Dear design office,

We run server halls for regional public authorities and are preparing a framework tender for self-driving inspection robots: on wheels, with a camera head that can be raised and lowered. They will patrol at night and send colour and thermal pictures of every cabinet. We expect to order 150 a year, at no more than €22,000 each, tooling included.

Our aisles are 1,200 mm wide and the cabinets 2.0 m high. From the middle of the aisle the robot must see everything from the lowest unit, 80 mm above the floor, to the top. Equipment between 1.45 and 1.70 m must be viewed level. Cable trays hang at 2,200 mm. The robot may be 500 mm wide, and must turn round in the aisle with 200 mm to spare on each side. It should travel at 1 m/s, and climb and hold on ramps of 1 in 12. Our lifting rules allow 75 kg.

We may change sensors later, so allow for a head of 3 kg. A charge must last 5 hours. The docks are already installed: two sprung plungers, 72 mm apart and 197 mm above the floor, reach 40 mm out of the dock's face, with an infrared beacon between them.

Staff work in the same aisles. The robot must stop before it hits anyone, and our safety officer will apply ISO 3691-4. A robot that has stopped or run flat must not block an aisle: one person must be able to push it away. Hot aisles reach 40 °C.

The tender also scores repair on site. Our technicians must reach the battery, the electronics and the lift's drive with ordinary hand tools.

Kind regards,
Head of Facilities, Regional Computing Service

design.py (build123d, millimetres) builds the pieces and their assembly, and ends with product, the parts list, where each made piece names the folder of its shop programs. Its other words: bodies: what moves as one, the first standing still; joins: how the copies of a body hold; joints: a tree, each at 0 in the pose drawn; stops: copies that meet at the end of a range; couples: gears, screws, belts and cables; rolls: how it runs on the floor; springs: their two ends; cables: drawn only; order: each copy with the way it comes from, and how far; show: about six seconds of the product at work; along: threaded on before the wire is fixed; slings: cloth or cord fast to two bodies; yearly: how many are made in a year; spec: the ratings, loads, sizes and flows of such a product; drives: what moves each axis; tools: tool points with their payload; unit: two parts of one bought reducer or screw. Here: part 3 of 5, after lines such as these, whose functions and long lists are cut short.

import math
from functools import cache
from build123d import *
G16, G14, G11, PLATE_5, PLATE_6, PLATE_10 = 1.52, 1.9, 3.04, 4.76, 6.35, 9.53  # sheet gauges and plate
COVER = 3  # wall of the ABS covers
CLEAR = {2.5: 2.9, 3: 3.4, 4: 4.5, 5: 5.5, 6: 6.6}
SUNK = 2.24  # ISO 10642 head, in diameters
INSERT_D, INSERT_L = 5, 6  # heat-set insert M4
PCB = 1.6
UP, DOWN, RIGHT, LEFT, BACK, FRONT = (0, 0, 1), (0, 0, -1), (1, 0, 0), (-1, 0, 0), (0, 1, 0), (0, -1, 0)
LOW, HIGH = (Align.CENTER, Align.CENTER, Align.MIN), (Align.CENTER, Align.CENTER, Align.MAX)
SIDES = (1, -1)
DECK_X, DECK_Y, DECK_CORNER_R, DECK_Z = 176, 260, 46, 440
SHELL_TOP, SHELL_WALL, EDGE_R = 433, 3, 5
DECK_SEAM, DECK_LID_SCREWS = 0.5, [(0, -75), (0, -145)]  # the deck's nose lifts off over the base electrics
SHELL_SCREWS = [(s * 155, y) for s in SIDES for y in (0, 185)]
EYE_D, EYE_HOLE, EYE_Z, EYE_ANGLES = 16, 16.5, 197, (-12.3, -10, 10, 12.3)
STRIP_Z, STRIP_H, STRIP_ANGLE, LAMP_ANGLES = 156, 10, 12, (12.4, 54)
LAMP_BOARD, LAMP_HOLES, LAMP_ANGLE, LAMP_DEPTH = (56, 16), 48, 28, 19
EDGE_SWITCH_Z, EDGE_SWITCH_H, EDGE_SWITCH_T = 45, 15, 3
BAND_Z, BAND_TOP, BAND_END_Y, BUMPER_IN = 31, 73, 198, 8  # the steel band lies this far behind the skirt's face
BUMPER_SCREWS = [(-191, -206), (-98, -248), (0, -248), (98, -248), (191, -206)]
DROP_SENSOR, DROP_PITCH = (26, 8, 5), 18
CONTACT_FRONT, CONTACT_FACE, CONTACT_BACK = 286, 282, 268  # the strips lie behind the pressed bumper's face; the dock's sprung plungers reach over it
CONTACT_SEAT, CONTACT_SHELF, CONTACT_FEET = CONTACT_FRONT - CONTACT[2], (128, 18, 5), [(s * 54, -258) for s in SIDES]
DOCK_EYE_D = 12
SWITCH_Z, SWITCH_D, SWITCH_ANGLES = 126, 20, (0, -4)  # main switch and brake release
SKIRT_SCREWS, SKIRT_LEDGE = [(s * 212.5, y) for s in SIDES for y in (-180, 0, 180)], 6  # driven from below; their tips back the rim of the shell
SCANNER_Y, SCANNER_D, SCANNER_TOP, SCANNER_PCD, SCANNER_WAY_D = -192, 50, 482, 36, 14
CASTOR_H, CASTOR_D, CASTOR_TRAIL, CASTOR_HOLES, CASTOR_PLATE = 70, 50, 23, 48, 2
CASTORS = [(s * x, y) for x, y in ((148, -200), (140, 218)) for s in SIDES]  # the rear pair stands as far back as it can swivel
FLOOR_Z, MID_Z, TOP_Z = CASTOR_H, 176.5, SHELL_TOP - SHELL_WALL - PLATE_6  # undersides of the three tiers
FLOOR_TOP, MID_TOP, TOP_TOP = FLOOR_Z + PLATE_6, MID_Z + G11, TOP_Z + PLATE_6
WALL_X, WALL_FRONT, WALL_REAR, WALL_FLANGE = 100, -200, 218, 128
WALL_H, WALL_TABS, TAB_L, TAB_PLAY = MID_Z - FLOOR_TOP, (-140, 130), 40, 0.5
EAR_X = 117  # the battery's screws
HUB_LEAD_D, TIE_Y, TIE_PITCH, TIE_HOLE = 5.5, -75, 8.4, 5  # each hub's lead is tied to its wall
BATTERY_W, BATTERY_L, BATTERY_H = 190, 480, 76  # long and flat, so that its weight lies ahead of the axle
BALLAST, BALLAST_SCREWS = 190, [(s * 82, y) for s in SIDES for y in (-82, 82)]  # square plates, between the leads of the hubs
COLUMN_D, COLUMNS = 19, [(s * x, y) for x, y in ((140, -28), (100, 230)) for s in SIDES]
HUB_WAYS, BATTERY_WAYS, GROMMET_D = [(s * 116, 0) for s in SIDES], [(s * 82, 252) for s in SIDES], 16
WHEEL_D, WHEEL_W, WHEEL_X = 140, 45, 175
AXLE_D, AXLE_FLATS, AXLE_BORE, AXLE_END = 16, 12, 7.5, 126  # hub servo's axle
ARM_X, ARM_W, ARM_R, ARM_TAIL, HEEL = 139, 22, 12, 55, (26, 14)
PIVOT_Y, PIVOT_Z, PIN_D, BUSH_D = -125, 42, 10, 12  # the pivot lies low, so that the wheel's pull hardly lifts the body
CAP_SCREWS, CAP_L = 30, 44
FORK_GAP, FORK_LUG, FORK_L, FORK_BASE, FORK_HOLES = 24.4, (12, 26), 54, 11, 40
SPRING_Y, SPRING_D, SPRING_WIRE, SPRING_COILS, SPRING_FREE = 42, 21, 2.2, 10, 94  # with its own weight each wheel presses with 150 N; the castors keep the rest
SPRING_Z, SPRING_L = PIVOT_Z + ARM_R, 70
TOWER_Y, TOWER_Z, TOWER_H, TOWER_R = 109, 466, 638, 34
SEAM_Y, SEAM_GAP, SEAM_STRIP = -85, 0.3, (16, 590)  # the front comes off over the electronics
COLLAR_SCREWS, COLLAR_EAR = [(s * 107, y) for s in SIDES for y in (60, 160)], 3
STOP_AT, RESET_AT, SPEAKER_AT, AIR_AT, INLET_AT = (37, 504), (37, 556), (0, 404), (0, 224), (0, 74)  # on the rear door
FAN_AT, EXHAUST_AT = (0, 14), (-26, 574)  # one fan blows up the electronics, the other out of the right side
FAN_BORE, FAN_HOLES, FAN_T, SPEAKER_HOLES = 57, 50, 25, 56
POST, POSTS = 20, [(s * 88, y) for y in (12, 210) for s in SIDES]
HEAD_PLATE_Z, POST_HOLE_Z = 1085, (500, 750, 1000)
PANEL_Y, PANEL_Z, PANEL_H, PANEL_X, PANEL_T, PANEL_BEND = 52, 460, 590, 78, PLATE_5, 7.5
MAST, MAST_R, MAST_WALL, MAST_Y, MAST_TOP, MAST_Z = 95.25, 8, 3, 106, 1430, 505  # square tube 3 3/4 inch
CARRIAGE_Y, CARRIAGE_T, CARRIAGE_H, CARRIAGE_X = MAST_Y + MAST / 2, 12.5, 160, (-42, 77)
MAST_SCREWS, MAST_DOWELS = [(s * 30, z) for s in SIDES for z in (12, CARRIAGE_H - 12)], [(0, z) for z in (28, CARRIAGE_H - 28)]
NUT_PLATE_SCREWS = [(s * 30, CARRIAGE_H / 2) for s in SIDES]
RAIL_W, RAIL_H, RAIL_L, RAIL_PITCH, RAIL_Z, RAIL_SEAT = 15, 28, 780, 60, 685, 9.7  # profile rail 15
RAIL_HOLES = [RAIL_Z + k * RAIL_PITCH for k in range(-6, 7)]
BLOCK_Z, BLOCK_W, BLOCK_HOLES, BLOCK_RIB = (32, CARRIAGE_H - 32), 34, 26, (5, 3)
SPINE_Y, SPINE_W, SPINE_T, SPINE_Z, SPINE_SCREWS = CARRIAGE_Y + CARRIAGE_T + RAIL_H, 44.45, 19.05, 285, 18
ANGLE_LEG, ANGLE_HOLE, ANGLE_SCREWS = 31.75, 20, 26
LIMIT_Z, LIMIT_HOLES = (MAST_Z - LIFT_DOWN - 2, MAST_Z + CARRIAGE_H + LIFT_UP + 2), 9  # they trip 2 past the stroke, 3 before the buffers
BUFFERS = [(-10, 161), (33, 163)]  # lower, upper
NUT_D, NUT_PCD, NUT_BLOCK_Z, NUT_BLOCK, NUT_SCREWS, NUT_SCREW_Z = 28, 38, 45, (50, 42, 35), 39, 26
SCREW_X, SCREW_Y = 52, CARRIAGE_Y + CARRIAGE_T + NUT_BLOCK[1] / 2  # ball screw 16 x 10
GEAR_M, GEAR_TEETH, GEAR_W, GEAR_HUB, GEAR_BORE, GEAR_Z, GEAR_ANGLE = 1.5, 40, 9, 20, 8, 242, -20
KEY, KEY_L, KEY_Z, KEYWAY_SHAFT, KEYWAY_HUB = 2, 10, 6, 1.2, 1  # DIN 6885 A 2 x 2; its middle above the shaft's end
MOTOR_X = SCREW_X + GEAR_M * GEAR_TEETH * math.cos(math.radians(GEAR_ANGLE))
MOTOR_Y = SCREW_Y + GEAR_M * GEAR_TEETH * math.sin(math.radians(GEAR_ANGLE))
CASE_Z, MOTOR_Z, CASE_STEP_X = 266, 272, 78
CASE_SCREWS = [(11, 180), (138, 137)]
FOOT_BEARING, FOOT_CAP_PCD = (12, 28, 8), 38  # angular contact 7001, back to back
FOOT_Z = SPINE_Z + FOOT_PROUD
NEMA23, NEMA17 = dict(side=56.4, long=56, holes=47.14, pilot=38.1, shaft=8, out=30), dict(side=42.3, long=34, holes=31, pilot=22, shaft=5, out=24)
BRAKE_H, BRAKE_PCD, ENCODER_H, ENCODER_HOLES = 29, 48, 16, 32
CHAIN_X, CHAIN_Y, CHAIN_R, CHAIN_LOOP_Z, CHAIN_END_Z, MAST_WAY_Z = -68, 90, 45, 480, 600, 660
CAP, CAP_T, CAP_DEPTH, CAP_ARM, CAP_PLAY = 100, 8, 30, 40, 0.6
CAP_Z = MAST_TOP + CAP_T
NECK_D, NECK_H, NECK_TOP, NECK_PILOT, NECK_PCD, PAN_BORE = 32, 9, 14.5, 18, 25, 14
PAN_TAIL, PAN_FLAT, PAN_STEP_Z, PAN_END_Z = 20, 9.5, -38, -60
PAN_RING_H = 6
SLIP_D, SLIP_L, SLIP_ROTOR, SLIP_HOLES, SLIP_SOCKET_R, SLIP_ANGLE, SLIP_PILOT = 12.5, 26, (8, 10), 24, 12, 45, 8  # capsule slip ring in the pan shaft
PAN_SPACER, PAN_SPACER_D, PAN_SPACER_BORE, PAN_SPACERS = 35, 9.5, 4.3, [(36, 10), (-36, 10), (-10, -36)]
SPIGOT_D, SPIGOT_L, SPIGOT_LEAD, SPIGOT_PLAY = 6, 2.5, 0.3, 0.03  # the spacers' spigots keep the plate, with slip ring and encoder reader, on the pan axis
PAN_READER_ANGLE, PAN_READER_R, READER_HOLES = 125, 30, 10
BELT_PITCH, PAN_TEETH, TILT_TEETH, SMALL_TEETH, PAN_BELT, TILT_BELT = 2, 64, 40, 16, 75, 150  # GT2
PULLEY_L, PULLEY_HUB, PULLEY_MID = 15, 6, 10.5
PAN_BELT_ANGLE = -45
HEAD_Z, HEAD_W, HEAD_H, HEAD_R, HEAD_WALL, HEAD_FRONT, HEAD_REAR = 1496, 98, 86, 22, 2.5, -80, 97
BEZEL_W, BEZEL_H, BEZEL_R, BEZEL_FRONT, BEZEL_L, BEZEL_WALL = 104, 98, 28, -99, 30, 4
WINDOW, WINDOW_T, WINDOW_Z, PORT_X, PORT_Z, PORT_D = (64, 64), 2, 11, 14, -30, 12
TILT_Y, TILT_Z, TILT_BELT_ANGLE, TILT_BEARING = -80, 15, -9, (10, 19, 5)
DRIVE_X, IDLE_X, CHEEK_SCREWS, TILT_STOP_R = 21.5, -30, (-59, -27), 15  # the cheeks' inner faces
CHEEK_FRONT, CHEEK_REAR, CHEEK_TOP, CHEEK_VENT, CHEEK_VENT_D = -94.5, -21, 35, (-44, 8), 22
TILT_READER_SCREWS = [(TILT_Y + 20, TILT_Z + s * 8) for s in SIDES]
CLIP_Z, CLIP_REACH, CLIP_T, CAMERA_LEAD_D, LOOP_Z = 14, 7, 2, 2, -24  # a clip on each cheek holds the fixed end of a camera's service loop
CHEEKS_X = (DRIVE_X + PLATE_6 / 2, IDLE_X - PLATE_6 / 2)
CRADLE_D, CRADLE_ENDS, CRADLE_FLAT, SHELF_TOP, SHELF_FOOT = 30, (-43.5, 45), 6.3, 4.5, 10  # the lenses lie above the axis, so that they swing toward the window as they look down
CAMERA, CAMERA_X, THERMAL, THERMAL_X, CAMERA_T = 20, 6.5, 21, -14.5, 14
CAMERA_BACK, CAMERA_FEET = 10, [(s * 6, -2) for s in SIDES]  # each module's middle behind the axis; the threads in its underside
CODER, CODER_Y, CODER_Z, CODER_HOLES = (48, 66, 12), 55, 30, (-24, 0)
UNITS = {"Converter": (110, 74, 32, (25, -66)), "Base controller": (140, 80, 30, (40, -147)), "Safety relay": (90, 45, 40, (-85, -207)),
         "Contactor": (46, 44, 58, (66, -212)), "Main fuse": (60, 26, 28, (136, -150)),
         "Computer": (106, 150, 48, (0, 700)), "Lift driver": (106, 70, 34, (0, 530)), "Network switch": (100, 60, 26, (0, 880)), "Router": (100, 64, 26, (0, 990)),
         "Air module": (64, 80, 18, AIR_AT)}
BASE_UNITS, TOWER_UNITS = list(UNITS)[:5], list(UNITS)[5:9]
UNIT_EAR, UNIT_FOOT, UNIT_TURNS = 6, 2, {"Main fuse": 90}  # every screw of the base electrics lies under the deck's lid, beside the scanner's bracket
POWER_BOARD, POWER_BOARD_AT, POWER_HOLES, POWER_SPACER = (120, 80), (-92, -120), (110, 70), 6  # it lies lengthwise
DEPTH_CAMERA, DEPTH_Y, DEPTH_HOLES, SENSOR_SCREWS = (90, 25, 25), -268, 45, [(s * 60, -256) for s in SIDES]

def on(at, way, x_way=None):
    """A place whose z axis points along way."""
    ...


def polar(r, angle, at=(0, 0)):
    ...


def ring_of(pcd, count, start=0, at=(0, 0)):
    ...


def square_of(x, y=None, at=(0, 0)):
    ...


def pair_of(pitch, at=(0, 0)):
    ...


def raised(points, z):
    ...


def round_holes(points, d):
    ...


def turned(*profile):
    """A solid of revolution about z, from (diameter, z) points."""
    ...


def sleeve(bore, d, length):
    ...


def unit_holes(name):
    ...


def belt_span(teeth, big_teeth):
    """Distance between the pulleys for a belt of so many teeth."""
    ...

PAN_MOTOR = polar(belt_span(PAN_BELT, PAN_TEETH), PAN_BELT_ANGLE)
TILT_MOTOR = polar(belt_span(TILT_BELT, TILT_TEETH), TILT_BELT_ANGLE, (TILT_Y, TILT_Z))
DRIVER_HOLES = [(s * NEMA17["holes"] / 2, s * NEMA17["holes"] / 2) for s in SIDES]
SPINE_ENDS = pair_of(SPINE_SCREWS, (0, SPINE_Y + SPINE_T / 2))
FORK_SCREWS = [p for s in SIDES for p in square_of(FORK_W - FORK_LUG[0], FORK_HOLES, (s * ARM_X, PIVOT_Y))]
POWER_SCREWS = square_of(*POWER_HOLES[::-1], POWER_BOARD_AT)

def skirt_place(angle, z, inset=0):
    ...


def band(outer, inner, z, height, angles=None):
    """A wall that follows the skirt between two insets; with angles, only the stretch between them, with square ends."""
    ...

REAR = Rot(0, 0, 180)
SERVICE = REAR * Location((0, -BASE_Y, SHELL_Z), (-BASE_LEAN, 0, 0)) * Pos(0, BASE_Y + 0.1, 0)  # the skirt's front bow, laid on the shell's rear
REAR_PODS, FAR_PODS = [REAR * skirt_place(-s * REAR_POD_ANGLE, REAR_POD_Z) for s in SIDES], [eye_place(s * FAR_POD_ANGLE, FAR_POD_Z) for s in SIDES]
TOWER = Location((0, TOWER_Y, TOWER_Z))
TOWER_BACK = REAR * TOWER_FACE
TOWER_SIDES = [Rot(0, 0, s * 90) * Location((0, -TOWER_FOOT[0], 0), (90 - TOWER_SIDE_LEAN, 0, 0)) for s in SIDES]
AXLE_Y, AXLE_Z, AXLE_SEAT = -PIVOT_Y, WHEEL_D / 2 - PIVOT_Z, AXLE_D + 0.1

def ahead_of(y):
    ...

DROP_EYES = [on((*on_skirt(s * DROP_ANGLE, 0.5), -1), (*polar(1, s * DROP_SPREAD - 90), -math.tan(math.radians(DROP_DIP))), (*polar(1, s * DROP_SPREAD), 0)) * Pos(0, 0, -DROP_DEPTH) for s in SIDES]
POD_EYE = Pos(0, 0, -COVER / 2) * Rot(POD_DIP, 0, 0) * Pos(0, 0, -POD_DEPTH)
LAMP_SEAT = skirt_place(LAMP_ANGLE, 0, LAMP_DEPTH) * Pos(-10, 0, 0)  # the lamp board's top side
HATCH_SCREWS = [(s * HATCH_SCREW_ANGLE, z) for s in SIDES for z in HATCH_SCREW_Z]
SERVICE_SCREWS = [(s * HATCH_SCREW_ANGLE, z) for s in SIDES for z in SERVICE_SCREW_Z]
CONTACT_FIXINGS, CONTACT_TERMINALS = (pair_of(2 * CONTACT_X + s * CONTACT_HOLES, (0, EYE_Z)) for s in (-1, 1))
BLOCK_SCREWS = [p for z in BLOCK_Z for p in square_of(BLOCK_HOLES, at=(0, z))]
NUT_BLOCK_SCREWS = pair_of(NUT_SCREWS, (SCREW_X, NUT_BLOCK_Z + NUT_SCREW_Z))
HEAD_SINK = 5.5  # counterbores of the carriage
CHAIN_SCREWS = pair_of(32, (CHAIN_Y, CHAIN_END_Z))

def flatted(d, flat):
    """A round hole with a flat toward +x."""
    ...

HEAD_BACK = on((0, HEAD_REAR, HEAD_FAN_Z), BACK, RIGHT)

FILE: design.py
# ---- Standard parts

HEADS = {"ISO4762": {2.5: (4.5, 2.5, 2), 3: (5.5, 3, 2.5), 4: (7, 4, 3), 5: (8.5, 5, 4), 6: (10, 6, 5), 8: (13, 8, 6)},
         "ISO7380": {3: (5.7, 1.65, 2), 4: (7.6, 2.2, 2.5), 5: (9.5, 2.75, 3), 6: (10.5, 3.3, 4)},
         "ISO10642": {d: (SUNK * d, 0, key) for d, key in ((3, 2), (4, 2.5), (6, 4))},
         "ISO4026": {3: (3, 0, 1.5), 4: (4, 0, 2)}, "TAPPING": {2.2: (4.2, 1.8, 1.5), 2.9: (5.5, 2.4, 2)}}  # across, high, key


@cache
def screw(size):
    standard, numbers = size.split()
    d, length = map(float, numbers.lstrip("M").split("x"))
    across, high, key = HEADS[standard][d]
    tip = [(0, -length), (0.6, -length), (d, 0.8 * d - length)] if standard == "TAPPING" else [(0, -length), (0.8 * d, -length), (d, 0.1 * d - length)]
    head = {"ISO4762": [(d, 0), (across, 0), (across, 0.9 * high), (0.9 * across, high)], "ISO10642": [(d, (d - across) / 2), (across, 0)], "ISO4026": [(d, 0)]}
    dome = [(d, 0), (across, 0), (across, 0.2 * high), (0.8 * across, 0.7 * high), (0.5 * across, high)]
    with BuildPart() as part:
        add(turned(*tip, *head.get(standard, dome), (0, high)))
        with BuildSketch(Plane.XY.offset(high)):
            RegularPolygon(key / 2, 6, major_radius=False)
        extrude(amount=-0.4 * d, mode=Mode.SUBTRACT)
    return part.part


def hex_nut(d, flats, high):
    with BuildPart() as nut:
        with BuildSketch():
            RegularPolygon(flats / 2, 6, major_radius=False)
            round_holes([(0, 0)], d)
        extrude(amount=high)
    return nut.part


def lock_nut(d, flats, body, high):
    """With a nylon insert."""
    with BuildPart() as nut:
        add(hex_nut(d, flats, body))
        add(turned((d, body), (flats - 0.4, body), (flats - 0.4, high - 0.5), (flats - 1.4, high), (d, high)))
    return nut.part


def rod(d, length):
    with BuildPart() as pin:
        Cylinder(d / 2, length, align=LOW)
        chamfer(pin.edges().filter_by(GeomType.CIRCLE), 0.1 * d)
    return pin.part


def make_insert():
    return turned((4, 0), (INSERT_D, 0), (INSERT_D, -INSERT_L), (4, -INSERT_L))


DECK_LIFT = DECK_Z - COVER - TOP_TOP


def make_deck_standoff():
    with BuildPart() as standoff:
        add(hex_nut(4, 7, DECK_LIFT))
        Cylinder(2, 1, align=LOW)
        Cylinder(2, 6, align=HIGH)
    return standoff.part


def circlip(groove, t, width, lug, hole, wide, gap):
    """DIN 471, as it sits in its groove."""
    inner, across = groove / 2, (gap + wide) / 2
    with BuildPart() as clip:
        with BuildSketch() as flat:
            with Locations((0, 0.2 * width)):
                Circle(inner + 0.8 * width)
            with Locations(*pair_of(2 * across, (0, -0.6 * inner))):
                Rectangle(wide, inner + lug, align=(Align.CENTER, Align.MAX))
            Circle(inner + lug, mode=Mode.INTERSECT)
            Circle(inner, mode=Mode.SUBTRACT)
            Rectangle(gap, inner + 2 * lug, align=(Align.CENTER, Align.MAX), mode=Mode.SUBTRACT)
            fillet(flat.vertices(), 0.15 * width)
            round_holes(pair_of(2 * across, (0, -math.sqrt((inner + lug - hole) ** 2 - across**2))), hole)
        extrude(amount=t)
    return clip.part


def inner_ring(bore, d, width):
    return sleeve(bore, bore + 0.32 * (d - bore), width)


def outer_ring(bore, d, width, flange=0):
    """With its balls and recessed seals."""
    gap, lip = bore + 0.32 * (d - bore) + 0.1, d - 0.32 * (d - bore)
    rim = [(flange, 0), (flange, 1), (d, 1)] if flange else [(d, 0)]
    return turned((gap, 0.4), (lip, 0.4), (lip, 0), *rim, (d, width), (lip, width), (lip, width - 0.4), (gap, width - 0.4))


def make_pivot_bush():
    return turned((PIN_D + 0.04, 1), (18, 1), (18, 0), (BUSH_D, 0), (BUSH_D, -9), (PIN_D + 0.04, -9))


def cable_bush(hole):
    return turned((hole - 2, 1), (hole + 2, 1), (hole + 2, 0), (hole - 0.2, 0), (hole - 0.2, -3), (hole - 2, -3))


def make_cable_tie():
    """Drawn tight round a hub's lead and the web between two holes of the wall."""
    with BuildPart() as tie:
        for strap, mode in ((1.1, Mode.ADD), (0, Mode.SUBTRACT)):
            with BuildSketch():
                with Locations((-strap, 0)):
                    Rectangle(G11 + HUB_LEAD_D / 2 + strap, HUB_LEAD_D + 2 * strap, align=(Align.MIN, Align.CENTER))
                with Locations((G11 + HUB_LEAD_D / 2, 0)):
                    Circle(HUB_LEAD_D / 2 + strap)
            extrude(amount=1.8, both=True, mode=mode)
        with Locations((G11 + HUB_LEAD_D + 2.5, 0)):
            Box(4, 5, 6)
    return tie.part


def make_cable_clip():
    """P-clip; its loop lies along y, beside the screw."""
    with BuildPart() as clip:
        with BuildSketch(Plane.XZ):
            with Locations((-3, 0)):
                Rectangle(CLIP_REACH + 3, CLIP_T, align=(Align.MIN, Align.MIN))
            with Locations((CLIP_REACH, CLIP_T)):
                Circle(CAMERA_LEAD_D / 2 + CLIP_T / 2 - 0.05)
                Circle(CAMERA_LEAD_D / 2, mode=Mode.SUBTRACT)
        extrude(amount=3.5, both=True)
        Hole(1.6)
    return clip.part


def snap_bush(hole, bore, panel):
    """Guards cables from the edge of a hole; its four barbed fingers spring out under the panel."""
    with BuildPart() as bush:
        add(turned((bore, -3), (hole - 1, -3), (hole + 1, -0.1), (hole, -0.1), (hole, panel), (hole + 3, panel), (hole + 3, panel + 1.5), (bore, panel + 1.5)))
        with Locations((0, 0, panel)):
            for turn in (45, 135):
                Box(2 * hole, 2, 2 * hole, rotation=(0, 0, turn), align=HIGH, mode=Mode.SUBTRACT)
    return bush.part


def make_buffer():
    return turned((0, -6), (4, -6), (4, 0), (15, 0), (15, 13), (11, 15), (0, 15))


# ---- Bought units: wheels

TYRE_T = 12


def make_hub_stator():
    """Axle and wound stator with its driver, encoder and brake; z points outward."""
    with BuildPart() as stator:
        add(turned((AXLE_BORE, AXLE_END - WHEEL_X), (AXLE_D, AXLE_END - WHEEL_X), (AXLE_D, -12), (98, -12), (98, 12), (AXLE_D, 12), (AXLE_D, 19), (0, 19), (0, -20), (AXLE_BORE, -20)))
        with Locations(*[(s * (AXLE_FLATS + AXLE_D) / 2, 0, ARM_X + ARM_W / 2 + 0.5 - WHEEL_X) for s in SIDES]):
            Box(AXLE_D, AXLE_D, WHEEL_W, align=HIGH, mode=Mode.SUBTRACT)
    return stator.part


def make_hub_rotor():
    rim, side, bore = WHEEL_D - 2 * TYRE_T, WHEEL_W / 2, AXLE_D + 0.06
    return turned((bore, -side), (44, -side), (50, 2 - side), (rim, 2 - side), (rim, side - 2), (50, side - 2), (44, side), (0, side), (0, 19.2), (bore, 19.2), (bore, 12.2), (36, 12.2), (42, 16),
                  (100, 16), (100, -16), (42, -16), (36, -12.2), (bore, -12.2))


def make_tyre():
    with BuildPart() as tyre:
        Cylinder(WHEEL_D / 2, WHEEL_W)
        fillet(tyre.edges().filter_by(GeomType.CIRCLE), 8)
        Hole(WHEEL_D / 2 - TYRE_T)
    return tyre.part


CASTOR_W, CASTOR_SIDE, CASTOR_HOLE, CASTOR_HUB, CASTOR_AXLE, CASTOR_T, CASTOR_RACE, CASTOR_RH = 20, 60, 6.2, 25, 6, 2, 40, 8


def make_castor_plate():
    with BuildPart() as plate:
        with Locations((0, 0, -CASTOR_PLATE / 2)):
            Box(CASTOR_SIDE, CASTOR_SIDE, CASTOR_PLATE)
        fillet(plate.edges().filter_by(Axis.Z), 2.5 * CASTOR_PLATE)
        with GridLocations(CASTOR_HOLES, CASTOR_HOLES, 2, 2):
            Hole(CASTOR_HOLE / 2)
        with Locations((0, 0, -CASTOR_PLATE)):  # upper ball race
            Cone(0.36 * CASTOR_RACE, 0.46 * CASTOR_RACE, 0.45 * CASTOR_RH, rotation=(180, 0, 0), align=(Align.CENTER, Align.CENTER, Align.MIN))
        floor = CASTOR_PLATE + CASTOR_RH + CASTOR_T
        with Locations((0, 0, -floor / 2 - 0.2)):  # king pin, riveted under the fork
            Cylinder(CASTOR_AXLE / 2 + 1, floor + 0.4 - CASTOR_PLATE)
        with Locations((0, 0, -floor - 0.2)):
            Cone(0.8 * CASTOR_AXLE + 1, 0.6 * CASTOR_AXLE, 0.3 * CASTOR_AXLE, rotation=(180, 0, 0), align=(Align.CENTER, Align.CENTER, Align.MIN))
        Cylinder(0.8 * CASTOR_AXLE, CASTOR_PLATE, mode=Mode.SUBTRACT)  # the pin's head lies sunk in the plate
    return plate.part


def make_castor_fork():
    top, axle = -CASTOR_PLATE - CASTOR_RH, CASTOR_D / 2 - CASTOR_H
    with BuildPart() as fork:
        with BuildSketch(Plane.YZ):  # bent sheet: a crown and two legs
            with Locations((0, top - CASTOR_H)):
                RectangleRounded(CASTOR_HUB + 2 * CASTOR_T, 2 * CASTOR_H, 2.5 * CASTOR_T)
                RectangleRounded(CASTOR_HUB, 2 * CASTOR_H - 2 * CASTOR_T, 1.5 * CASTOR_T, mode=Mode.SUBTRACT)
        extrude(amount=2 * CASTOR_D, both=True)
        with BuildSketch(Plane.XZ):  # outline from the side
            with Locations((-CASTOR_TRAIL, axle)):
                Circle(1.3 * CASTOR_AXLE)
            with Locations((0, top - CASTOR_RH / 2)):
                Rectangle(CASTOR_RACE, CASTOR_RH)
            make_hull()
        extrude(amount=CASTOR_D, both=True, mode=Mode.INTERSECT)
        with Locations((0, 0, top)):  # lower ball race
            Cone(CASTOR_RACE / 2, 0.46 * CASTOR_RACE, 0.5 * CASTOR_RH, align=(Align.CENTER, Align.CENTER, Align.MIN))
        with Locations((0, 0, top)):
            Cylinder(CASTOR_AXLE / 2 + 1.1, 3 * CASTOR_RH, mode=Mode.SUBTRACT)
        with Locations(Location((-CASTOR_TRAIL, 0, axle), (90, 0, 0))):
            Cylinder(CASTOR_AXLE / 2, CASTOR_HUB + 2 * CASTOR_T + 1.6 * CASTOR_AXLE)
        for side in (-1, 1):  # bolt head and nut
            with BuildSketch(Plane((-CASTOR_TRAIL, side * (CASTOR_HUB / 2 + CASTOR_T), axle), (1, 0, 0), (0, side, 0))):
                RegularPolygon(0.8 * CASTOR_AXLE, 6, major_radius=False)
            extrude(amount=0.65 * CASTOR_AXLE)
    return fork.part


def make_castor_wheel():
    with BuildPart() as wheel:
        with Locations(Location((-CASTOR_TRAIL, 0, CASTOR_D / 2 - CASTOR_H), (90, 0, 0))):
            Cylinder(CASTOR_D / 2, CASTOR_W)
        fillet(wheel.edges().filter_by(GeomType.CIRCLE), 0.16 * CASTOR_W)
        for side in (-1, 1):
            with Locations(Location((-CASTOR_TRAIL, side * CASTOR_W / 2, CASTOR_D / 2 - CASTOR_H), (90, 0, 0))):
                Cylinder(0.38 * CASTOR_D, 0.06 * CASTOR_W, mode=Mode.SUBTRACT)  # the rim lies in from the tread
                Cylinder(0.33 * CASTOR_D, 0.6 * CASTOR_W, mode=Mode.SUBTRACT)
        with Locations(Location((-CASTOR_TRAIL, 0, CASTOR_D / 2 - CASTOR_H), (90, 0, 0))):
            Cylinder(0.9 * CASTOR_AXLE + 2, CASTOR_HUB - 0.4)
            Cylinder(CASTOR_AXLE / 2 + 0.1, 2 * CASTOR_HUB, mode=Mode.SUBTRACT)
    return wheel.part


# ---- Bought units: electrics and sensors

SOCKETS = {"Converter": (2, 0, 0), "Base controller": (11, 5, 11), "Safety relay": (6, 3, 5), "Contactor": (1, 0, 2), "Main fuse": (1, 0, 3),
           "Computer": (4, 0, 1), "Lift driver": (7, 0, 1), "Network switch": (4, 0, 1), "Router": (1, 0, 0), "Air module": (1, 0, 0)}  # on the -y side, along the middle and on the +y side
SOCKET = (12, 9, 6)


def socket_of(name, side, k):
    """The mouth of a unit's k-th keyed socket: on top of those in the base, on the edges of the others."""
    length, width, height, _ = UNITS[name]
    x = (k + 0.5) * length / SOCKETS[name][side + 1] - length / 2
    if name in BASE_UNITS:
        return Pos(x, side * (width / 2 - 7), height + SOCKET[2])
    return on((x, side * (width / 2 + SOCKET[2]), height / 2 + UNIT_FOOT), (0, side, 0), RIGHT)


def sockets(places, size=SOCKET):
    with Locations(*places):
        Box(*size, align=HIGH)
        Box(size[0] - 3, size[1] - 3, 1, align=HIGH, mode=Mode.SUBTRACT)


def unit(name, ribbed=False):
    """A boxed unit on a foot with two ears."""
    length, width, height, _ = UNITS[name]
    with BuildPart() as box:
        with BuildSketch():
            RectangleRounded(length, width, 2)
        extrude(amount=height)
        with BuildSketch():
            RectangleRounded(length + 4 * UNIT_EAR, width - 8, 3)
            round_holes(pair_of(length + 2 * UNIT_EAR), CLEAR[3 if name in BASE_UNITS else 4])
        extrude(amount=UNIT_FOOT)
        if ribbed:
            with Locations((0, 0, height)):
                with GridLocations(10, 0, int(length / 10) - 1, 1):
                    Box(6, width - 28, 10, mode=Mode.SUBTRACT)
        sockets([socket_of(name, side, k) for side in (-1, 0, 1) for k in range(SOCKETS[name][side + 1])])
    return box.part


BATTERY_Z, EAR_Z = FLOOR_TOP + G16, FLOOR_TOP + WALL_H / 2
BATTERY_SOCKETS = [on((x, SOCKET[2], 18), BACK, RIGHT) for x in (BATTERY_WAYS[0][0], BATTERY_WAYS[1][0], -55, -20, 25)]  # power, charging, data, main switch, reserve

def make_battery():
    with BuildPart() as pack:
        with BuildSketch(Plane.XZ):
            RectangleRounded(BATTERY_W, BATTERY_H, 4, align=(Align.CENTER, Align.MIN))
        extrude(amount=BATTERY_L)
        with BuildSketch(Plane.XZ):
            with Locations((0, EAR_Z - BATTERY_Z)):
                RectangleRounded(2 * EAR_X + 16, 24, 3)
            round_holes(pair_of(2 * EAR_X, (0, EAR_Z - BATTERY_Z)), CLEAR[5])
        extrude(amount=-2)
        with BuildSketch(Plane.XZ):  # folding pull ring
            with Locations((0, 52)):
                RectangleRounded(100, 36, 10)
                RectangleRounded(90, 26, 5, mode=Mode.SUBTRACT)
        extrude(amount=-6)
        with BuildSketch(Plane.XY.offset(BATTERY_H)):  # folding handle over its middle
            with Locations((0, -BATTERY_L / 2)):
                RectangleRounded(130, 56, 14)
                RectangleRounded(110, 36, 6, mode=Mode.SUBTRACT)
        extrude(amount=8)
        sockets(BATTERY_SOCKETS, (20, 14, SOCKET[2]))
    return pack.part


def push_switch():
    return turned((0, 3), (16, 3), (16, 2), (23, 2), (23, 0), (19, 0), (19, -14), (16, -14), (16, -26), (0, -26))


def make_edge_switch():
    with BuildPart() as tape:
        add(band(BUMPER_IN - EDGE_SWITCH_T + 0.1, BUMPER_IN, EDGE_SWITCH_Z + 0.2, EDGE_SWITCH_H - 0.4))
        ahead_of(-BAND_END_Y - 2)
    return tape.part


def make_drop_sensor():
    with BuildPart() as sensor:
        with BuildSketch():
            SlotOverall(*DROP_SENSOR[:2])
            round_holes(pair_of(DROP_PITCH), 3.2)
        extrude(amount=DROP_SENSOR[2])
        with Locations((0, 0, DROP_SENSOR[2])):
            Hole(2, 0.5)
    return sensor.part


DOCK_EYE_L = 22


def make_dock_sensor():
    return turned((0, 2), (DOCK_EYE_D - 2, 2), (DOCK_EYE_D + 3, 1), (DOCK_EYE_D + 3, 0), (DOCK_EYE_D, 0), (DOCK_EYE_D, -DOCK_EYE_L), (0, -DOCK_EYE_L))


TERMINAL_T, TERMINAL_L, TERMINAL_TUBE, WAVE_WASHER_T = 1.6, 14, 4.2, 0.5


def make_ring_terminal():
    with BuildPart() as lug:
        with BuildSketch():
            Circle(4)
            Rectangle(TERMINAL_L / 2 + 1, TERMINAL_TUBE, align=(Align.MIN, Align.CENTER))
            round_holes([(0, 0)], 4.3)
        extrude(amount=TERMINAL_T)
        with BuildSketch(Plane.YZ.offset(TERMINAL_L)):
            with Locations((0, TERMINAL_TUBE / 2 + 0.1)):
                Circle(TERMINAL_TUBE / 2 - 0.05)
        extrude(amount=-TERMINAL_L / 2)
    return lug.part


EYE_L = 22


def make_ultrasonic_sensor():
    return turned((0, 0.4), (EYE_D - 4, 0.4), (EYE_D - 3, 1), (EYE_D + 1.5, 1), (EYE_D + 1.5, 0), (EYE_D, 0), (EYE_D, -12), (10, -12), (10, -EYE_L), (0, -EYE_L))


def make_depth_camera():
    wide, deep, high = DEPTH_CAMERA
    with BuildPart() as camera:
        with BuildSketch(Plane.XZ):
            RectangleRounded(wide, high, 8)
        extrude(amount=-deep)
        with Locations(*[on((x, 0, 0), FRONT) for x in (-28, -8, 12, 28)]):
            Hole(4, 1)
        with Locations(*[on((x, deep, 0), BACK) for x, _ in pair_of(DEPTH_HOLES)]):
            Hole(1.5, 5)
    return camera.part


def make_laser_scanner():
    top = SCANNER_TOP - TOP_TOP
    with BuildPart() as scanner:
        add(turned((0, 0), (SCANNER_D, 0), (SCANNER_D, 30), (SCANNER_D - 3, 31), (SCANNER_D - 7, top - 3), (SCANNER_D - 12, top), (0, top)))
        with Locations(*[on(p, DOWN) for p in raised(ring_of(SCANNER_PCD, 3, 90), 0)]):
            Hole(1.5, 7)
    return scanner.part


def make_stop_button():
    with BuildPart() as button:
        add(turned((0, -16), (22, -16), (22, 0), (29.5, 0), (29.5, 11), (20, 11), (20, 17), (40, 19), (40, 30), (0, 30)))
        fillet(button.edges().group_by(Axis.Z)[-1], 7)
    return button.part


def make_stop_contacts():
    with BuildPart() as block:
        Cylinder(13.5, 14, align=HIGH)
        with Locations((0, 0, -14)):
            Box(26, 38, 30, align=HIGH)
        Hole(11, 14)
    return block.part


def axial_fan(side, t, bore, holes, hole):
    with BuildPart() as fan:
        with BuildSketch():
            RectangleRounded(side, side, 4)
            round_holes(square_of(holes), hole)
            round_holes([(0, 0)], bore)
            Circle(side / 5)
            with PolarLocations(side / 3, 7):
                Rectangle(side / 3, side / 12, rotation=20)
        extrude(amount=t)
    return fan.part


def make_speaker():
    with BuildPart() as speaker:
        with BuildSketch():
            SlotOverall(SPEAKER_HOLES + 10, 12)
            round_holes(pair_of(SPEAKER_HOLES), CLEAR[4])
        extrude(amount=UNIT_FOOT)
        add(turned((0, 0), (44, 0), (44, 3), (26, 9), (26, 16), (0, 16)))
        Cone(19, 6, 6, align=LOW, mode=Mode.SUBTRACT)
    return speaker.part


def make_limit_switch():
    """Inductive, with the same range on aluminium as on steel; it looks at the carriage's back across 2 mm."""
    reach = SPINE_Y + SPINE_T / 2 - CARRIAGE_Y - CARRIAGE_T - 2
    with BuildPart() as switch:
        with BuildSketch(Plane.YZ):
            with Locations((-reach, 0)):
                RectangleRounded(reach + 9, 16, 2, align=(Align.MIN, Align.CENTER))
            round_holes(pair_of(LIMIT_HOLES), 3.2)
        extrude(amount=-11)
    return switch.part


CHAIN, CHAIN_LINK = (20, 15), 20  # wide, high
CHAIN_TOPS = (CHAIN_END_Z + 12, POST_HOLE_Z[1] + 12)


def make_drag_chain():
    """Hangs in a loop between the mast and the rear post."""
    middle, legs = (CHAIN_Y + CHAIN_R, CHAIN_LOOP_Z), list(zip((CHAIN_Y, CHAIN_Y + 2 * CHAIN_R), CHAIN_TOPS))
    links = [Location((y, z)) for y, top in legs for z in range(CHAIN_LOOP_Z + CHAIN_LINK // 2, top - 30, CHAIN_LINK)]
    links += [Location(polar(CHAIN_R, a, middle), a) for a in (180 + (k + 0.5) * 180 / 7 for k in range(7))]
    with BuildPart() as chain:
        for wall, mode in ((0, Mode.ADD), (2, Mode.SUBTRACT)):
            high = CHAIN[1] - 2 * wall
            with BuildSketch(Plane.YZ):
                with Locations(middle):
                    Circle(CHAIN_R + high / 2)
                    Circle(CHAIN_R - high / 2, mode=Mode.SUBTRACT)
                    Rectangle(4 * CHAIN_R, 2 * CHAIN_R, align=(Align.CENTER, Align.MIN), mode=Mode.SUBTRACT)
                for y, top in legs:
                    with Locations((y, CHAIN_LOOP_Z)):
                        Rectangle(high, top - CHAIN_LOOP_Z, align=(Align.CENTER, Align.MIN))
            extrude(amount=CHAIN[0] / 2 - wall, both=True, mode=mode)
        with BuildSketch(Plane.YZ):  # between the links' cross bars
            with Locations(*links):
                Rectangle(CHAIN[1] + 4, CHAIN_LINK - 8)
        extrude(amount=CHAIN[0] / 2 - 2, both=True, mode=Mode.SUBTRACT)
        with Locations((CHAIN[0] / 2, CHAIN_Y, CHAIN_END_Z)):  # end brackets
            Box(-MAST / 2 - CHAIN_X - CHAIN[0] / 2, 44, 16, align=(Align.MIN, Align.CENTER, Align.CENTER))
        with Locations((0, legs[1][0] + CHAIN[1] / 2, POST_HOLE_Z[1])):
            Box(CHAIN[0], 29, 16, align=(Align.CENTER, Align.MIN, Align.CENTER))
        with Locations(*[on((CHAIN[0] / 2, y, z), LEFT) for y, z in CHAIN_SCREWS]):
            Hole(CLEAR[3] / 2, 12)
        with Locations(on((-CHAIN[0] / 2, POSTS[2][1], POST_HOLE_Z[1]), LEFT)):
            Hole(2, 12)
    return chain.part


# ---- Bought units: drives

def rail_section(play):
    with BuildSketch(Plane.YZ) as section:
        half = [(7.5 + play, -play), (7.5 + play, 6.75), (5.5 + play, 8.7), (5.5 + play, 10.2), (7.5 + play, 12), (7.5 + play, 15 + play)]
        Polygon(*half, *[(-y, z) for y, z in half[::-1]], align=None)
    return section.sketch


def make_rail():
    with BuildPart() as rail:
        extrude(rail_section(0), amount=RAIL_L / 2, both=True)
        with Locations(*[(z - RAIL_Z, 0, 15) for z in RAIL_HOLES]):
            CounterBoreHole(CLEAR[4] / 2, 3.75, 15 - RAIL_SEAT)
    return rail.part


def make_rail_block():
    with BuildPart() as block:
        with Locations((0, 0, 4.3)):
            Box(39.4, BLOCK_W, RAIL_H - 4.3, align=LOW)
            Box(61.4, 33, RAIL_H - 5.5, align=LOW)
        extrude(rail_section(0.04), amount=40, both=True, mode=Mode.SUBTRACT)
        with Locations(*raised(square_of(BLOCK_HOLES), RAIL_H)):
            Hole(2, 5)
    return block.part


def shaft_flat(d, z, length):
    with Locations((d / 2 - 0.5, 0, z)):
        Box(d, d, length, align=(Align.MIN, Align.CENTER, Align.MIN), mode=Mode.SUBTRACT)


def keyway(z):
    """The floor of a shaft's keyway, which faces +x."""
    return on((GEAR_BORE / 2 - KEYWAY_SHAFT, 0, z), RIGHT, UP)


def key_outline():
    with BuildSketch() as outline:
        SlotOverall(KEY_L, KEY)
    return outline.sketch


def make_gear_key():
    with BuildPart() as key:
        extrude(key_outline(), amount=KEY)
        chamfer(key.faces().sort_by(Axis.Z)[0].edges() + key.faces().sort_by(Axis.Z)[-1].edges(), 0.2)
    return key.part


FOOT_L, LOCK_NUT_H = 2 * FOOT_BEARING[2], 8


def make_ball_screw():
    """Origin at the shoulder that stands on the foot bearings."""
    top, end, journal = HEAD_PLATE_Z - FOOT_Z, GEAR_Z - FOOT_Z, -FOOT_L - LOCK_NUT_H
    with BuildPart() as spindle:
        add(turned((0, end), (GEAR_BORE, end), (GEAR_BORE, journal), (12, journal), (12, 0), (16, 0), (16, top - 2), (13, top - 0.5), (13, top), (10, top), (10, top + 6), (9.6, top + 6), (9.6, top + 7.1), (10, top + 7.1), (10, top + 9), (0, top + 9)))
        extrude(keyway(end + KEY_Z) * key_outline(), amount=KEY, mode=Mode.SUBTRACT)
    return spindle.part


def make_ball_nut():
    with BuildPart() as nut:
        with BuildSketch():
            Circle(24)
            Rectangle(48, 40, mode=Mode.INTERSECT)
            round_holes(ring_of(NUT_PCD, 4, 45) + pair_of(NUT_PCD), CLEAR[5])
        extrude(amount=-10)
        Cylinder(NUT_D / 2, 47, align=LOW)
        Hole(8.2)
    return nut.part


def stepper(side, long, holes, pilot, shaft, out):
    """The case of a NEMA stepper: flange on z = 0, shaft along +z, socket at -y."""
    with BuildPart() as case:
        for z, high, corner in ((0, 8, 4.5), (-8, long - 17, 6.5), (9 - long, 9, 4.5)):  # front cap, stator, rear cap
            with BuildSketch(Plane.XY.offset(z)) as section:
                Rectangle(side, side)
                chamfer(section.vertices(), corner * (0.7 if side > 50 else 1))
            extrude(amount=-high)
        Cylinder(pilot / 2, 2, align=LOW)
        with Locations((0, -side / 2, 5 - long)):
            Box(12, 10, 6)
        with Locations((0, 0, -long / 2)):
            Cylinder(0.3 * side + 0.3, long - 15.6, mode=Mode.SUBTRACT)
        Hole(shaft / 2 + 0.03)
    return case.part


def stepper_rotor(side, long, holes, pilot, shaft, out, tail=0):
    with BuildPart() as rotor:
        with Locations((0, 0, out)):
            Cylinder(shaft / 2, out + long - 1 + tail, align=HIGH)
        with Locations((0, 0, -long / 2)):
            Cylinder(0.3 * side, long - 16)
        if tail:  # the lift's, keyed at the front
            shaft_flat(shaft, -long - tail, tail)
            extrude(keyway(out - KEY_Z) * key_outline(), amount=KEY, mode=Mode.SUBTRACT)
        else:
            shaft_flat(shaft, out - 15, 15)
    return rotor.part


BRAKE_SCREWS = ring_of(BRAKE_PCD, 3, 0)


def make_lift_motor():
    with BuildPart() as motor:
        add(stepper(**NEMA23))
        with Locations(*raised(square_of(NEMA23["holes"] + 6), -5)):  # room for the screw heads
            Box(15, 15, NEMA23["long"], align=HIGH, mode=Mode.SUBTRACT)
        with Locations(*square_of(NEMA23["holes"])):
            Hole(2.5)
        with Locations(*[on(p, DOWN) for p in raised(BRAKE_SCREWS, -NEMA23["long"])]):
            Hole(1.5, 7)
    return motor.part


def make_head_motor():
    with BuildPart() as motor:
        add(stepper(**NEMA17))
        with Locations(*square_of(NEMA17["holes"]), *[on(p, DOWN) for p in raised(DRIVER_HOLES, -NEMA17["long"])]):
            Hole(1.5, 4.5)
    return motor.part


def make_brake():
    with BuildPart() as brake:
        add(turned((41, 0), (56, 0), (56, 6), (54, 6), (54, 9), (56, 9), (56, BRAKE_H), (15, BRAKE_H), (15, 5.2), (41, 5.2)))
        with Locations(*BRAKE_SCREWS):
            Hole(1.6)
        with Locations(*[(0, y, BRAKE_H) for y, _ in pair_of(ENCODER_HOLES)]):
            Hole(1.5, 5)
    return brake.part


def keyed_disc(d, t, hub, high):
    with BuildPart() as disc:
        Cylinder(d / 2, t, align=LOW)
        Cylinder(hub / 2, high, align=LOW)
        extrude(flatted(NEMA23["shaft"], NEMA23["shaft"] / 2 - 0.5), amount=high, mode=Mode.SUBTRACT)
    return disc.part


def make_lift_encoder():
    with BuildPart() as case:
        add(turned((9, 0), (40, 0), (40, ENCODER_H), (0, ENCODER_H), (0, 13), (25, 13), (25, 2.8), (9, 2.8)))
        with Locations(*[(0, y) for y, _ in pair_of(ENCODER_HOLES)]):
            Hole(1.6)
    return case.part


def pulley(teeth, bore, hub):
    """GT2, with a set screw along +x; the hub's end lies on z = 0."""
    tip = teeth * BELT_PITCH / math.tau - 0.254
    with BuildPart() as wheel:
        with BuildSketch(Plane.XY.offset(PULLEY_HUB + 1)):
            grooves = ((tip, -0.72), (tip - 0.8, -0.45), (tip - 0.8, 0.45), (tip, 0.72))
            Polygon(*[polar(r, k * 360 / teeth + math.degrees(u / tip)) for k in range(teeth) for r, u in grooves], align=None)
        extrude(amount=PULLEY_L - PULLEY_HUB - 2)
        with Locations((0, 0, PULLEY_HUB), (0, 0, PULLEY_L - 1)):
            Cylinder(round(tip + 1.8, 1), 1, align=LOW)
        Cylinder(hub / 2, PULLEY_HUB, align=LOW)
        Hole(bore / 2)
        with Locations(on((hub / 2, 0, PULLEY_HUB / 2), RIGHT)):
            Hole(1.5, hub / 2)
    return wheel.part


def belt(teeth, big_teeth):
    """GT2, 6 wide, round the large pulley at the origin and the small one along +x."""
    big, small, span = big_teeth * BELT_PITCH / math.tau, SMALL_TEETH * BELT_PITCH / math.tau, belt_span(teeth, big_teeth)
    a = math.acos((big - small) / span)
    wrap, run = big * (math.pi - a), span * math.sin(a)

    def point(s, h):
        side, s = (1, s) if s <= teeth * BELT_PITCH / 2 else (-1, teeth * BELT_PITCH - s)
        if s < wrap:
            x, y = polar(big + h, 180 - math.degrees(s / big))
        elif s < wrap + run:
            x, y = polar(s - wrap, math.degrees(a) - 90, polar(big + h, math.degrees(a)))
        else:
            x, y = polar(small + h, math.degrees(a - (s - wrap - run) / small), (span, 0))
        return x, side * y

    ends = [wrap, wrap + run, teeth * BELT_PITCH - wrap - run, teeth * BELT_PITCH - wrap]
    back = [point(s, 0.376) for s in ends]
    with BuildPart() as loop:
        with BuildSketch():
            with BuildLine():
                Line(*back[:2])
                ThreePointArc(back[1], (span + small + 0.376, 0), back[2])
                Line(*back[2:])
                ThreePointArc(back[3], (-big - 0.376, 0), back[0])
            make_face()
            tooth = ((-0.62, -0.254), (-0.35, -0.96), (0.35, -0.96), (0.62, -0.254))
            Polygon(*[point(k * BELT_PITCH + u, h) for k in range(teeth) for u, h in tooth][::-1], align=None, mode=Mode.SUBTRACT)
        extrude(amount=3, both=True)
    return loop.part


DRIVER_T, PAN_READER_H, SMALL_SOCKET = 12, 26.4, (10, 7, 4)
DRIVER_SOCKETS = [Pos(x, y, DRIVER_T + SMALL_SOCKET[2]) for x, y in ((-10, 12), (10, -12), (-10, -3), (10, 3))]


def make_stepper_driver():
    with BuildPart() as driver:
        with BuildSketch():
            RectangleRounded(42, 42, 5)
            round_holes(DRIVER_HOLES, CLEAR[3])
        extrude(amount=DRIVER_T)
        sockets(DRIVER_SOCKETS, SMALL_SOCKET)
    return driver.part


SLIP_SOCKETS = [on((x, y, -8), DOWN, RIGHT) for x, y in pair_of(11, (0, SLIP_SOCKET_R))]


def make_slip_ring():
    """The stator, on a foot with a pilot, two threads and two sockets."""
    with BuildPart() as case:
        with BuildSketch():
            SlotOverall(SLIP_HOLES + 8, 8)
            Rectangle(21, SLIP_SOCKET_R + 4, align=(Align.CENTER, Align.MIN))
            round_holes(pair_of(SLIP_HOLES), 3)
        extrude(amount=3)
        Cylinder(SLIP_D / 2, SLIP_L, align=LOW)
        add(turned((0, 0), (SLIP_PILOT - SPIGOT_PLAY, 0), (SLIP_PILOT - SPIGOT_PLAY, 0.5 - SPIGOT_L), (SLIP_PILOT - 1, -SPIGOT_L), (0, -SPIGOT_L)))
        with Locations((0, 0, SLIP_L)):
            Hole(2.53, 20.2)
        sockets(SLIP_SOCKETS, (*SMALL_SOCKET[:2], 8))
    return case.part


def make_slip_ring_rotor():
    d, high = SLIP_ROTOR
    return turned((0, -20), (5, -20), (5, 0.1), (d, 0.1), (d, high), (0, high))


def make_slip_ring_sleeve():
    """Soft, so that the shaft turns the rotor without loading its bearings."""
    d, high = SLIP_ROTOR
    return turned((d - 0.1, 2), (PAN_BORE + 0.1, 2), (PAN_BORE + 0.1, high - 1), (PAN_BORE - 2, high), (d - 0.1, high))


def make_pan_reader():
    with BuildPart() as reader:
        Box(13, 17, PAN_READER_H, align=LOW)
        with Locations(*[on((0, y, 0), DOWN) for y, _ in pair_of(READER_HOLES)]):
            Hole(1.5, 6)
    return reader.part


TILT_READER = (10, 26, 7)


def make_tilt_reader():
    with BuildPart() as reader:
        with BuildSketch(Plane.YZ):
            with Locations((TILT_READER_SCREWS[0][0], TILT_Z)):
                RectangleRounded(*TILT_READER[:2], 2)
            with Locations((TILT_Y + 10.5, TILT_Z)):
                Rectangle(10, 8, align=(Align.MIN, Align.CENTER))
            round_holes(TILT_READER_SCREWS, 3)
        extrude(amount=-TILT_READER[2])
    return reader.part


# ---- Bought units: the head's cameras

CAMERA_SOCKET = on((0, CAMERA_T / 2 + 3, 2.5), DOWN, RIGHT)


def camera_module(side, lens):
    """A square module that stands on z = 0 and looks along -y; the latching socket on its back faces down."""
    with BuildPart() as camera:
        Box(side, CAMERA_T, side, align=LOW)
        with Locations(on((0, -CAMERA_T / 2, side / 2), FRONT)):
            add(turned((0, 0), (14, 0), (14, 5), (15.6, 5), (15.6, lens), (12, lens), (8, lens - 1.5), (0, lens - 1.5)))
        with Locations(*[on(p, DOWN) for p in raised(CAMERA_FEET, 0)]):
            Hole(1.25, 5.5)
        sockets([CAMERA_SOCKET], (10, 6, 8))
    return camera.part


def make_camera():
    return camera_module(CAMERA, 12)


def make_thermal_camera():
    return camera_module(THERMAL, 10)


def make_fill_lamp():
    return turned((0, -8), (18, -8), (18, 0), (PORT_D, 0), (PORT_D, BEZEL_WALL - 0.5), (PORT_D - 4, BEZEL_WALL), (0, BEZEL_WALL))


def make_window():
    with BuildPart() as glass:
        with BuildSketch():
            RectangleRounded(*WINDOW, 6)
        extrude(amount=-WINDOW_T)
    return glass.part


CODER_SOCKETS = [on((k * 9.5, -CODER[1] / 2 - SMALL_SOCKET[2], 0), FRONT, UP) for k in range(-2, 3)]  # thermal camera, right lamp, network, left lamp, camera
CODER_SOCKETS += [on((-CODER[0] / 2 - SMALL_SOCKET[2], y, 0), LEFT, BACK) for y in (-5, 12)]  # tilt driver, fan


def make_video_coder():
    with BuildPart() as coder:
        Box(*CODER)
        sockets(CODER_SOCKETS, SMALL_SOCKET)
        with Locations(*[on((CODER[0] / 2, y, 0), RIGHT) for y in CODER_HOLES]):
            Hole(1.5, 7)
    return coder.part


# ---- Places

ENDS = [Location(), REAR]
PIVOTS = [Pos(s * ARM_X, PIVOT_Y, PIVOT_Z) for s in SIDES]
HUBS = [on((s * WHEEL_X, 0, WHEEL_D / 2), (s, 0, 0), UP) for s in SIDES]
CORNERS = [Pos(0, 0, STRIP_Z), Pos(0, 0, STRIP_Z) * Rot(0, 180, 0)]
HATCHES = [(REAR, *p) for p in HATCH_SCREWS] + [(SERVICE, *p) for p in SERVICE_SCREWS]
LUGS = [frame * Location((0, 0, z), (0, 0 if angle > 0 else 180, 0)) for frame, angle, z in HATCHES]
DOOR = TOWER * TOWER_BACK
INSIDE_DOOR = lambda at: DOOR * on((*at, -COVER), DOWN, LEFT)
MAIN_SWITCH, RELEASE_SWITCH = (REAR * skirt_place(a, SWITCH_Z) for a in SWITCH_ANGLES)
RESET_BUTTON = DOOR * Pos(RESET_AT)
EXHAUST = TOWER * TOWER_SIDES[1] * Pos(EXHAUST_AT)
FANS = [on((*FAN_AT, TOP_Z), DOWN, RIGHT), EXHAUST * on((0, 0, -COVER), DOWN, RIGHT)]
SEAMS = [TOWER * side * Pos(s * SEAM_Y, TOWER_H / 2, -COVER) for s, side in zip(SIDES, TOWER_SIDES)]
PODS = REAR_PODS + FAR_PODS
DROPS = [eye * Pos(0, 0, -DROP_SENSOR[2]) for eye in [Pos(0, 0, STRIP_Z) * eye for eye in DROP_EYES] + [pod * POD_EYE for pod in PODS]]
TERMINALS = [on((x, CONTACT_SEAT, z), FRONT, (x, 0, 0)) for x, z in CONTACT_TERMINALS]
DOCK_EYE = on((0, CONTACT_FACE, EYE_Z), BACK)
POWER = Location((*POWER_BOARD_AT, MID_TOP + POWER_SPACER), (0, 0, -90))
UNIT_PLACES = {**{name: Location((*UNITS[name][3], MID_TOP), (0, 0, UNIT_TURNS.get(name, 0))) for name in BASE_UNITS}, "Air module": INSIDE_DOOR(AIR_AT),
               **{name: on((UNITS[name][3][0], PANEL_Y - PANEL_T, UNITS[name][3][1]), FRONT, RIGHT) for name in TOWER_UNITS}}
SPINDLE = Location((SCREW_X, SCREW_Y, 0), (0, 0, GEAR_ANGLE + 180))
LIFT_ROTOR = Location((MOTOR_X, MOTOR_Y, 0), (0, 0, GEAR_ANGLE + 180 / GEAR_TEETH))
LIFT_MOTOR = Location((MOTOR_X, MOTOR_Y, 0), (0, 0, 180))
SHAFT_DOWN = on((0, 0, MOTOR_Z), DOWN, RIGHT)
BRAKE_Z = MOTOR_Z + NEMA23["long"]
NUT = Pos(SCREW_X, SCREW_Y, MAST_Z + NUT_BLOCK_Z)
PAN = Pos(0, MAST_Y, CAP_Z)
PAN_PLATE_Z = -CAP_DEPTH - PAN_SPACER - G11
SLIP = PAN * Location((0, 0, PAN_PLATE_Z + G11), (0, 0, SLIP_ANGLE))
PAN_RING_Z = PAN_STEP_Z - PAN_RING_H
PAN_PULLEY_Z = PAN_RING_Z - PULLEY_L
PAN_ROTOR = PAN * Location((*PAN_MOTOR, 0), (0, 0, PAN_BELT_ANGLE + 180 / SMALL_TEETH))
PAN_DRIVER = PAN * on((*PAN_MOTOR, PAN_PLATE_Z - NEMA17["long"]), DOWN, BACK)
HEAD = Pos(0, MAST_Y, HEAD_Z)
TILT = HEAD * on((0, TILT_Y, TILT_Z), RIGHT, FRONT)
TILT_FLAT = (0, *polar(1, 90 + TILT_BELT_ANGLE))
TILT_PULLEYS = [HEAD * on((CRADLE_ENDS[1], *at), LEFT, way) for at, way in (((TILT_Y, TILT_Z), UP), (TILT_MOTOR, TILT_FLAT))]
HEAD_MOTORS = [PAN * on((*PAN_MOTOR, PAN_PLATE_Z), UP, LEFT), HEAD * on((DRIVE_X, *TILT_MOTOR), RIGHT, UP)]
HEAD_DRIVER = HEAD * on((DRIVE_X - NEMA17["long"], *TILT_MOTOR), LEFT, FRONT)
CODER_PLACE = HEAD * Pos(DRIVE_X - CODER[0] / 2, CODER_Y, CODER_Z)
HEAD_FAN_PLACE = HEAD * HEAD_BACK * on((0, 0, -HEAD_WALL), DOWN, RIGHT)
DRIVE_OUT, IDLE_OUT = DRIVE_X + PLATE_6, IDLE_X - PLATE_6
CAMERAS = [HEAD * Pos(x, TILT_Y + CAMERA_BACK, TILT_Z - SHELF_TOP) for x in (CAMERA_X, THERMAL_X)]
CLIPS = [HEAD * on((x, CHEEK_REAR, CLIP_Z), BACK, way) for x, way in zip(CHEEKS_X, (LEFT, RIGHT))]


def down(points, z, frame=Location()):
    return [frame * Pos(x, y, z) for x, y in points]


def upward(points, z, frame=Location()):
    return [frame * on((x, y, z), DOWN) for x, y in points]


def radial(frame, r, z):
    return frame * on((r, 0, z), RIGHT)


# Each screw's size and places; z points along the head. Those that go into tapped metal get medium threadlocker; at the plastic door, nylon-insert nuts lock them.
SCREWS = {
    "Castor screw": ("ISO7380 M6x8", upward([p for c in CASTORS for p in square_of(CASTOR_HOLES, at=c)], FLOOR_Z - CASTOR_PLATE)),
    "Fork screw": ("ISO4762 M6x16", upward(FORK_SCREWS, FLOOR_Z - FORK_BASE)),
    "Ballast screw": ("ISO4762 M6x25", upward(BALLAST_SCREWS, FLOOR_Z - 2 * PLATE_10)),
    "Axle screw": ("ISO4762 M6x20", [p for pivot in PIVOTS for p in down([(0, AXLE_Y + s * CAP_SCREWS / 2) for s in SIDES], AXLE_Z + AXLE_FLATS / 2 + PLATE_10, pivot)]),
    "Spring seat screw": ("ISO4762 M8x12", down([(s * ARM_X, SPRING_Y) for s in SIDES], SPRING_Z)),
    "Peg screw": ("ISO4762 M6x14", down([(s * ARM_X, SPRING_Y) for s in SIDES], MID_TOP)),
    "Column foot screw": ("ISO4762 M6x16", upward(COLUMNS, MID_Z)),
    "Column head screw": ("ISO10642 M6x20", down(COLUMNS, TOP_TOP)),
    "Bumper screw": ("ISO4762 M5x8", [p for end in ENDS for p in upward(BUMPER_SCREWS, FLOOR_Z - G11, end)]),
    "Front sensor screw": ("TAPPING 2.9x13", [p for sensor in DROPS[:2] for p in upward(pair_of(DROP_PITCH), 0, sensor)]),
    "Drop sensor screw": ("TAPPING 2.9x13", [p for sensor in DROPS[2:] for p in upward(pair_of(DROP_PITCH), 0, sensor)]),
    "Skirt screw": ("ISO4762 M4x12", upward(SKIRT_SCREWS, MID_Z - SKIRT_LEDGE)),
    "Corner board screw": ("TAPPING 2.2x6.5", [p for corner in CORNERS for p in upward(pair_of(LAMP_HOLES), -PCB, corner * LAMP_SEAT)]),
    "Battery screw": ("ISO4762 M5x10", [on((s * EAR_X, WALL_REAR + 2, EAR_Z), BACK) for s in SIDES]),
    "Battery door screw": ("ISO7380 M4x8", [REAR * skirt_place(*p) for p in HATCH_SCREWS]),
    "Service hatch screw": ("ISO7380 M4x8", [SERVICE * skirt_place(*p) for p in SERVICE_SCREWS]),
    "Deck lid screw": ("ISO10642 M4x8", down(DECK_LID_SCREWS, DECK_Z)),
    "Contact screw": ("ISO4762 M4x10", [on((x, CONTACT_BACK, z), FRONT) for x, z in CONTACT_FIXINGS]),
    "Terminal screw": ("ISO4762 M4x8", [terminal * Pos(0, 0, TERMINAL_T + WAVE_WASHER_T) for terminal in TERMINALS]),
    "Contact block screw": ("ISO4762 M4x10", down(CONTACT_FEET, MID_TOP + CONTACT_SHELF[2], REAR)),
    "Base unit screw": ("ISO4762 M3x6", down([p for name in BASE_UNITS for p in unit_holes(name)], MID_TOP + UNIT_FOOT)),
    "Power board screw": ("ISO4762 M3x12", down(POWER_SCREWS, MID_TOP + POWER_SPACER + PCB)),
    "Sensor bezel screw": ("ISO4762 M3x8", down(SENSOR_SCREWS, MID_TOP + 3)),
    "Depth camera screw": ("ISO4762 M3x8", [on((x, DEPTH_Y + DEPTH_CAMERA[1] + 4, z), BACK) for x, z in pair_of(DEPTH_HOLES, (0, EYE_Z))]),
    "Scanner screw": ("ISO4762 M3x12", upward(ring_of(SCANNER_PCD, 3, 90, (0, SCANNER_Y)), TOP_Z)),
    "Shell screw": ("ISO7380 M4x8", down(SHELL_SCREWS, SHELL_TOP)),
    "Collar screw": ("ISO7380 M4x10", down(COLLAR_SCREWS, DECK_Z + COLLAR_EAR)),
    "Post foot screw": ("ISO4762 M5x16", upward(POSTS, TOP_Z)),
    "Post head screw": ("ISO4762 M5x16", down(POSTS, HEAD_PLATE_Z + PLATE_6)),
    "Panel screw": ("ISO7380 M4x25", [on((x + math.copysign(POST / 2, x), y, z), (x, 0, 0)) for x, y in POSTS[:2] for z in POST_HOLE_Z]),
    "Tower unit screw": ("ISO4762 M4x8", [on((x, PANEL_Y - PANEL_T - UNIT_FOOT, z), FRONT) for name in TOWER_UNITS for x, z in unit_holes(name)]),
    "Lift post foot screw": ("ISO4762 M6x30", upward(SPINE_ENDS, CASE_Z)),
    "Lift post head screw": ("ISO4762 M6x16", down(SPINE_ENDS, HEAD_PLATE_Z + PLATE_6)),
    "Lift stop screw": ("ISO7380 M4x16", down(BUFFERS[1:], HEAD_PLATE_Z + PLATE_6)),

    "Angle back screw": ("ISO4762 M5x12", [on((x, SPINE_Y + SPINE_T + PLATE_5, TOP_Z - ANGLE_HOLE), BACK) for x, _ in pair_of(ANGLE_SCREWS)]),
    "Angle top screw": ("ISO4762 M5x10", upward(pair_of(ANGLE_SCREWS, (0, SPINE_Y + SPINE_T + ANGLE_HOLE)), TOP_Z - PLATE_5)),
    "Rail screw": ("ISO4762 M4x20", [on((0, SPINE_Y - RAIL_SEAT, z), FRONT) for z in RAIL_HOLES]),
    "Limit switch screw": ("ISO4762 M3x16", [on((-SPINE_W / 2 - 11, SPINE_ENDS[0][1] + s * LIMIT_HOLES / 2, z), LEFT) for z in LIMIT_Z for s in SIDES]),
    "Bearing cap screw": ("ISO7380 M4x10", down(ring_of(FOOT_CAP_PCD, 4, 45, (SCREW_X, SCREW_Y)), FOOT_Z + G11)),
    "Lift motor screw": ("ISO4762 M4x10", down(square_of(NEMA23["holes"]), MOTOR_Z + 5, LIFT_MOTOR)),
    "Brake screw": ("ISO4762 M3x35", down(BRAKE_SCREWS, BRAKE_Z + BRAKE_H, LIFT_MOTOR)),
    "Lift encoder screw": ("ISO4762 M3x20", down([(0, y) for y, _ in pair_of(ENCODER_HOLES)], BRAKE_Z + BRAKE_H + ENCODER_H, LIFT_MOTOR)),
    "Gear set screw": ("ISO4026 M4x5", [radial(shaft, GEAR_BORE / 2 - KEYWAY_SHAFT + KEY + 5, GEAR_Z + GEAR_W / 2) for shaft in (SPINDLE, LIFT_ROTOR)]),
    "Gear cover screw": ("ISO4762 M3x8", upward(CASE_SCREWS, CASE_Z - 3)),
    "Block screw": ("ISO4762 M4x12", [on((x, CARRIAGE_Y + HEAD_SINK - 0.5, MAST_Z + z), FRONT) for x, z in BLOCK_SCREWS]),
    "Nut block screw": ("ISO4762 M5x16", [on((x, CARRIAGE_Y + HEAD_SINK, MAST_Z + z), FRONT) for x, z in NUT_BLOCK_SCREWS]),
    "Ball nut screw": ("ISO4762 M5x20", upward(ring_of(NUT_PCD, 4, 45), -10, NUT)),
    "Mast screw": ("ISO4762 M5x16", [on((x, CARRIAGE_Y + CARRIAGE_T - HEAD_SINK, MAST_Z + z), BACK) for x, z in MAST_SCREWS]),
    "Nut plate screw": ("ISO10642 M4x10", [on((x, CARRIAGE_Y, MAST_Z + z), BACK) for x, z in NUT_PLATE_SCREWS]),
    "Chain mast screw": ("ISO4762 M3x14", [on((CHAIN_X + CHAIN[0] / 2, y, z), LEFT) for y, z in CHAIN_SCREWS]),
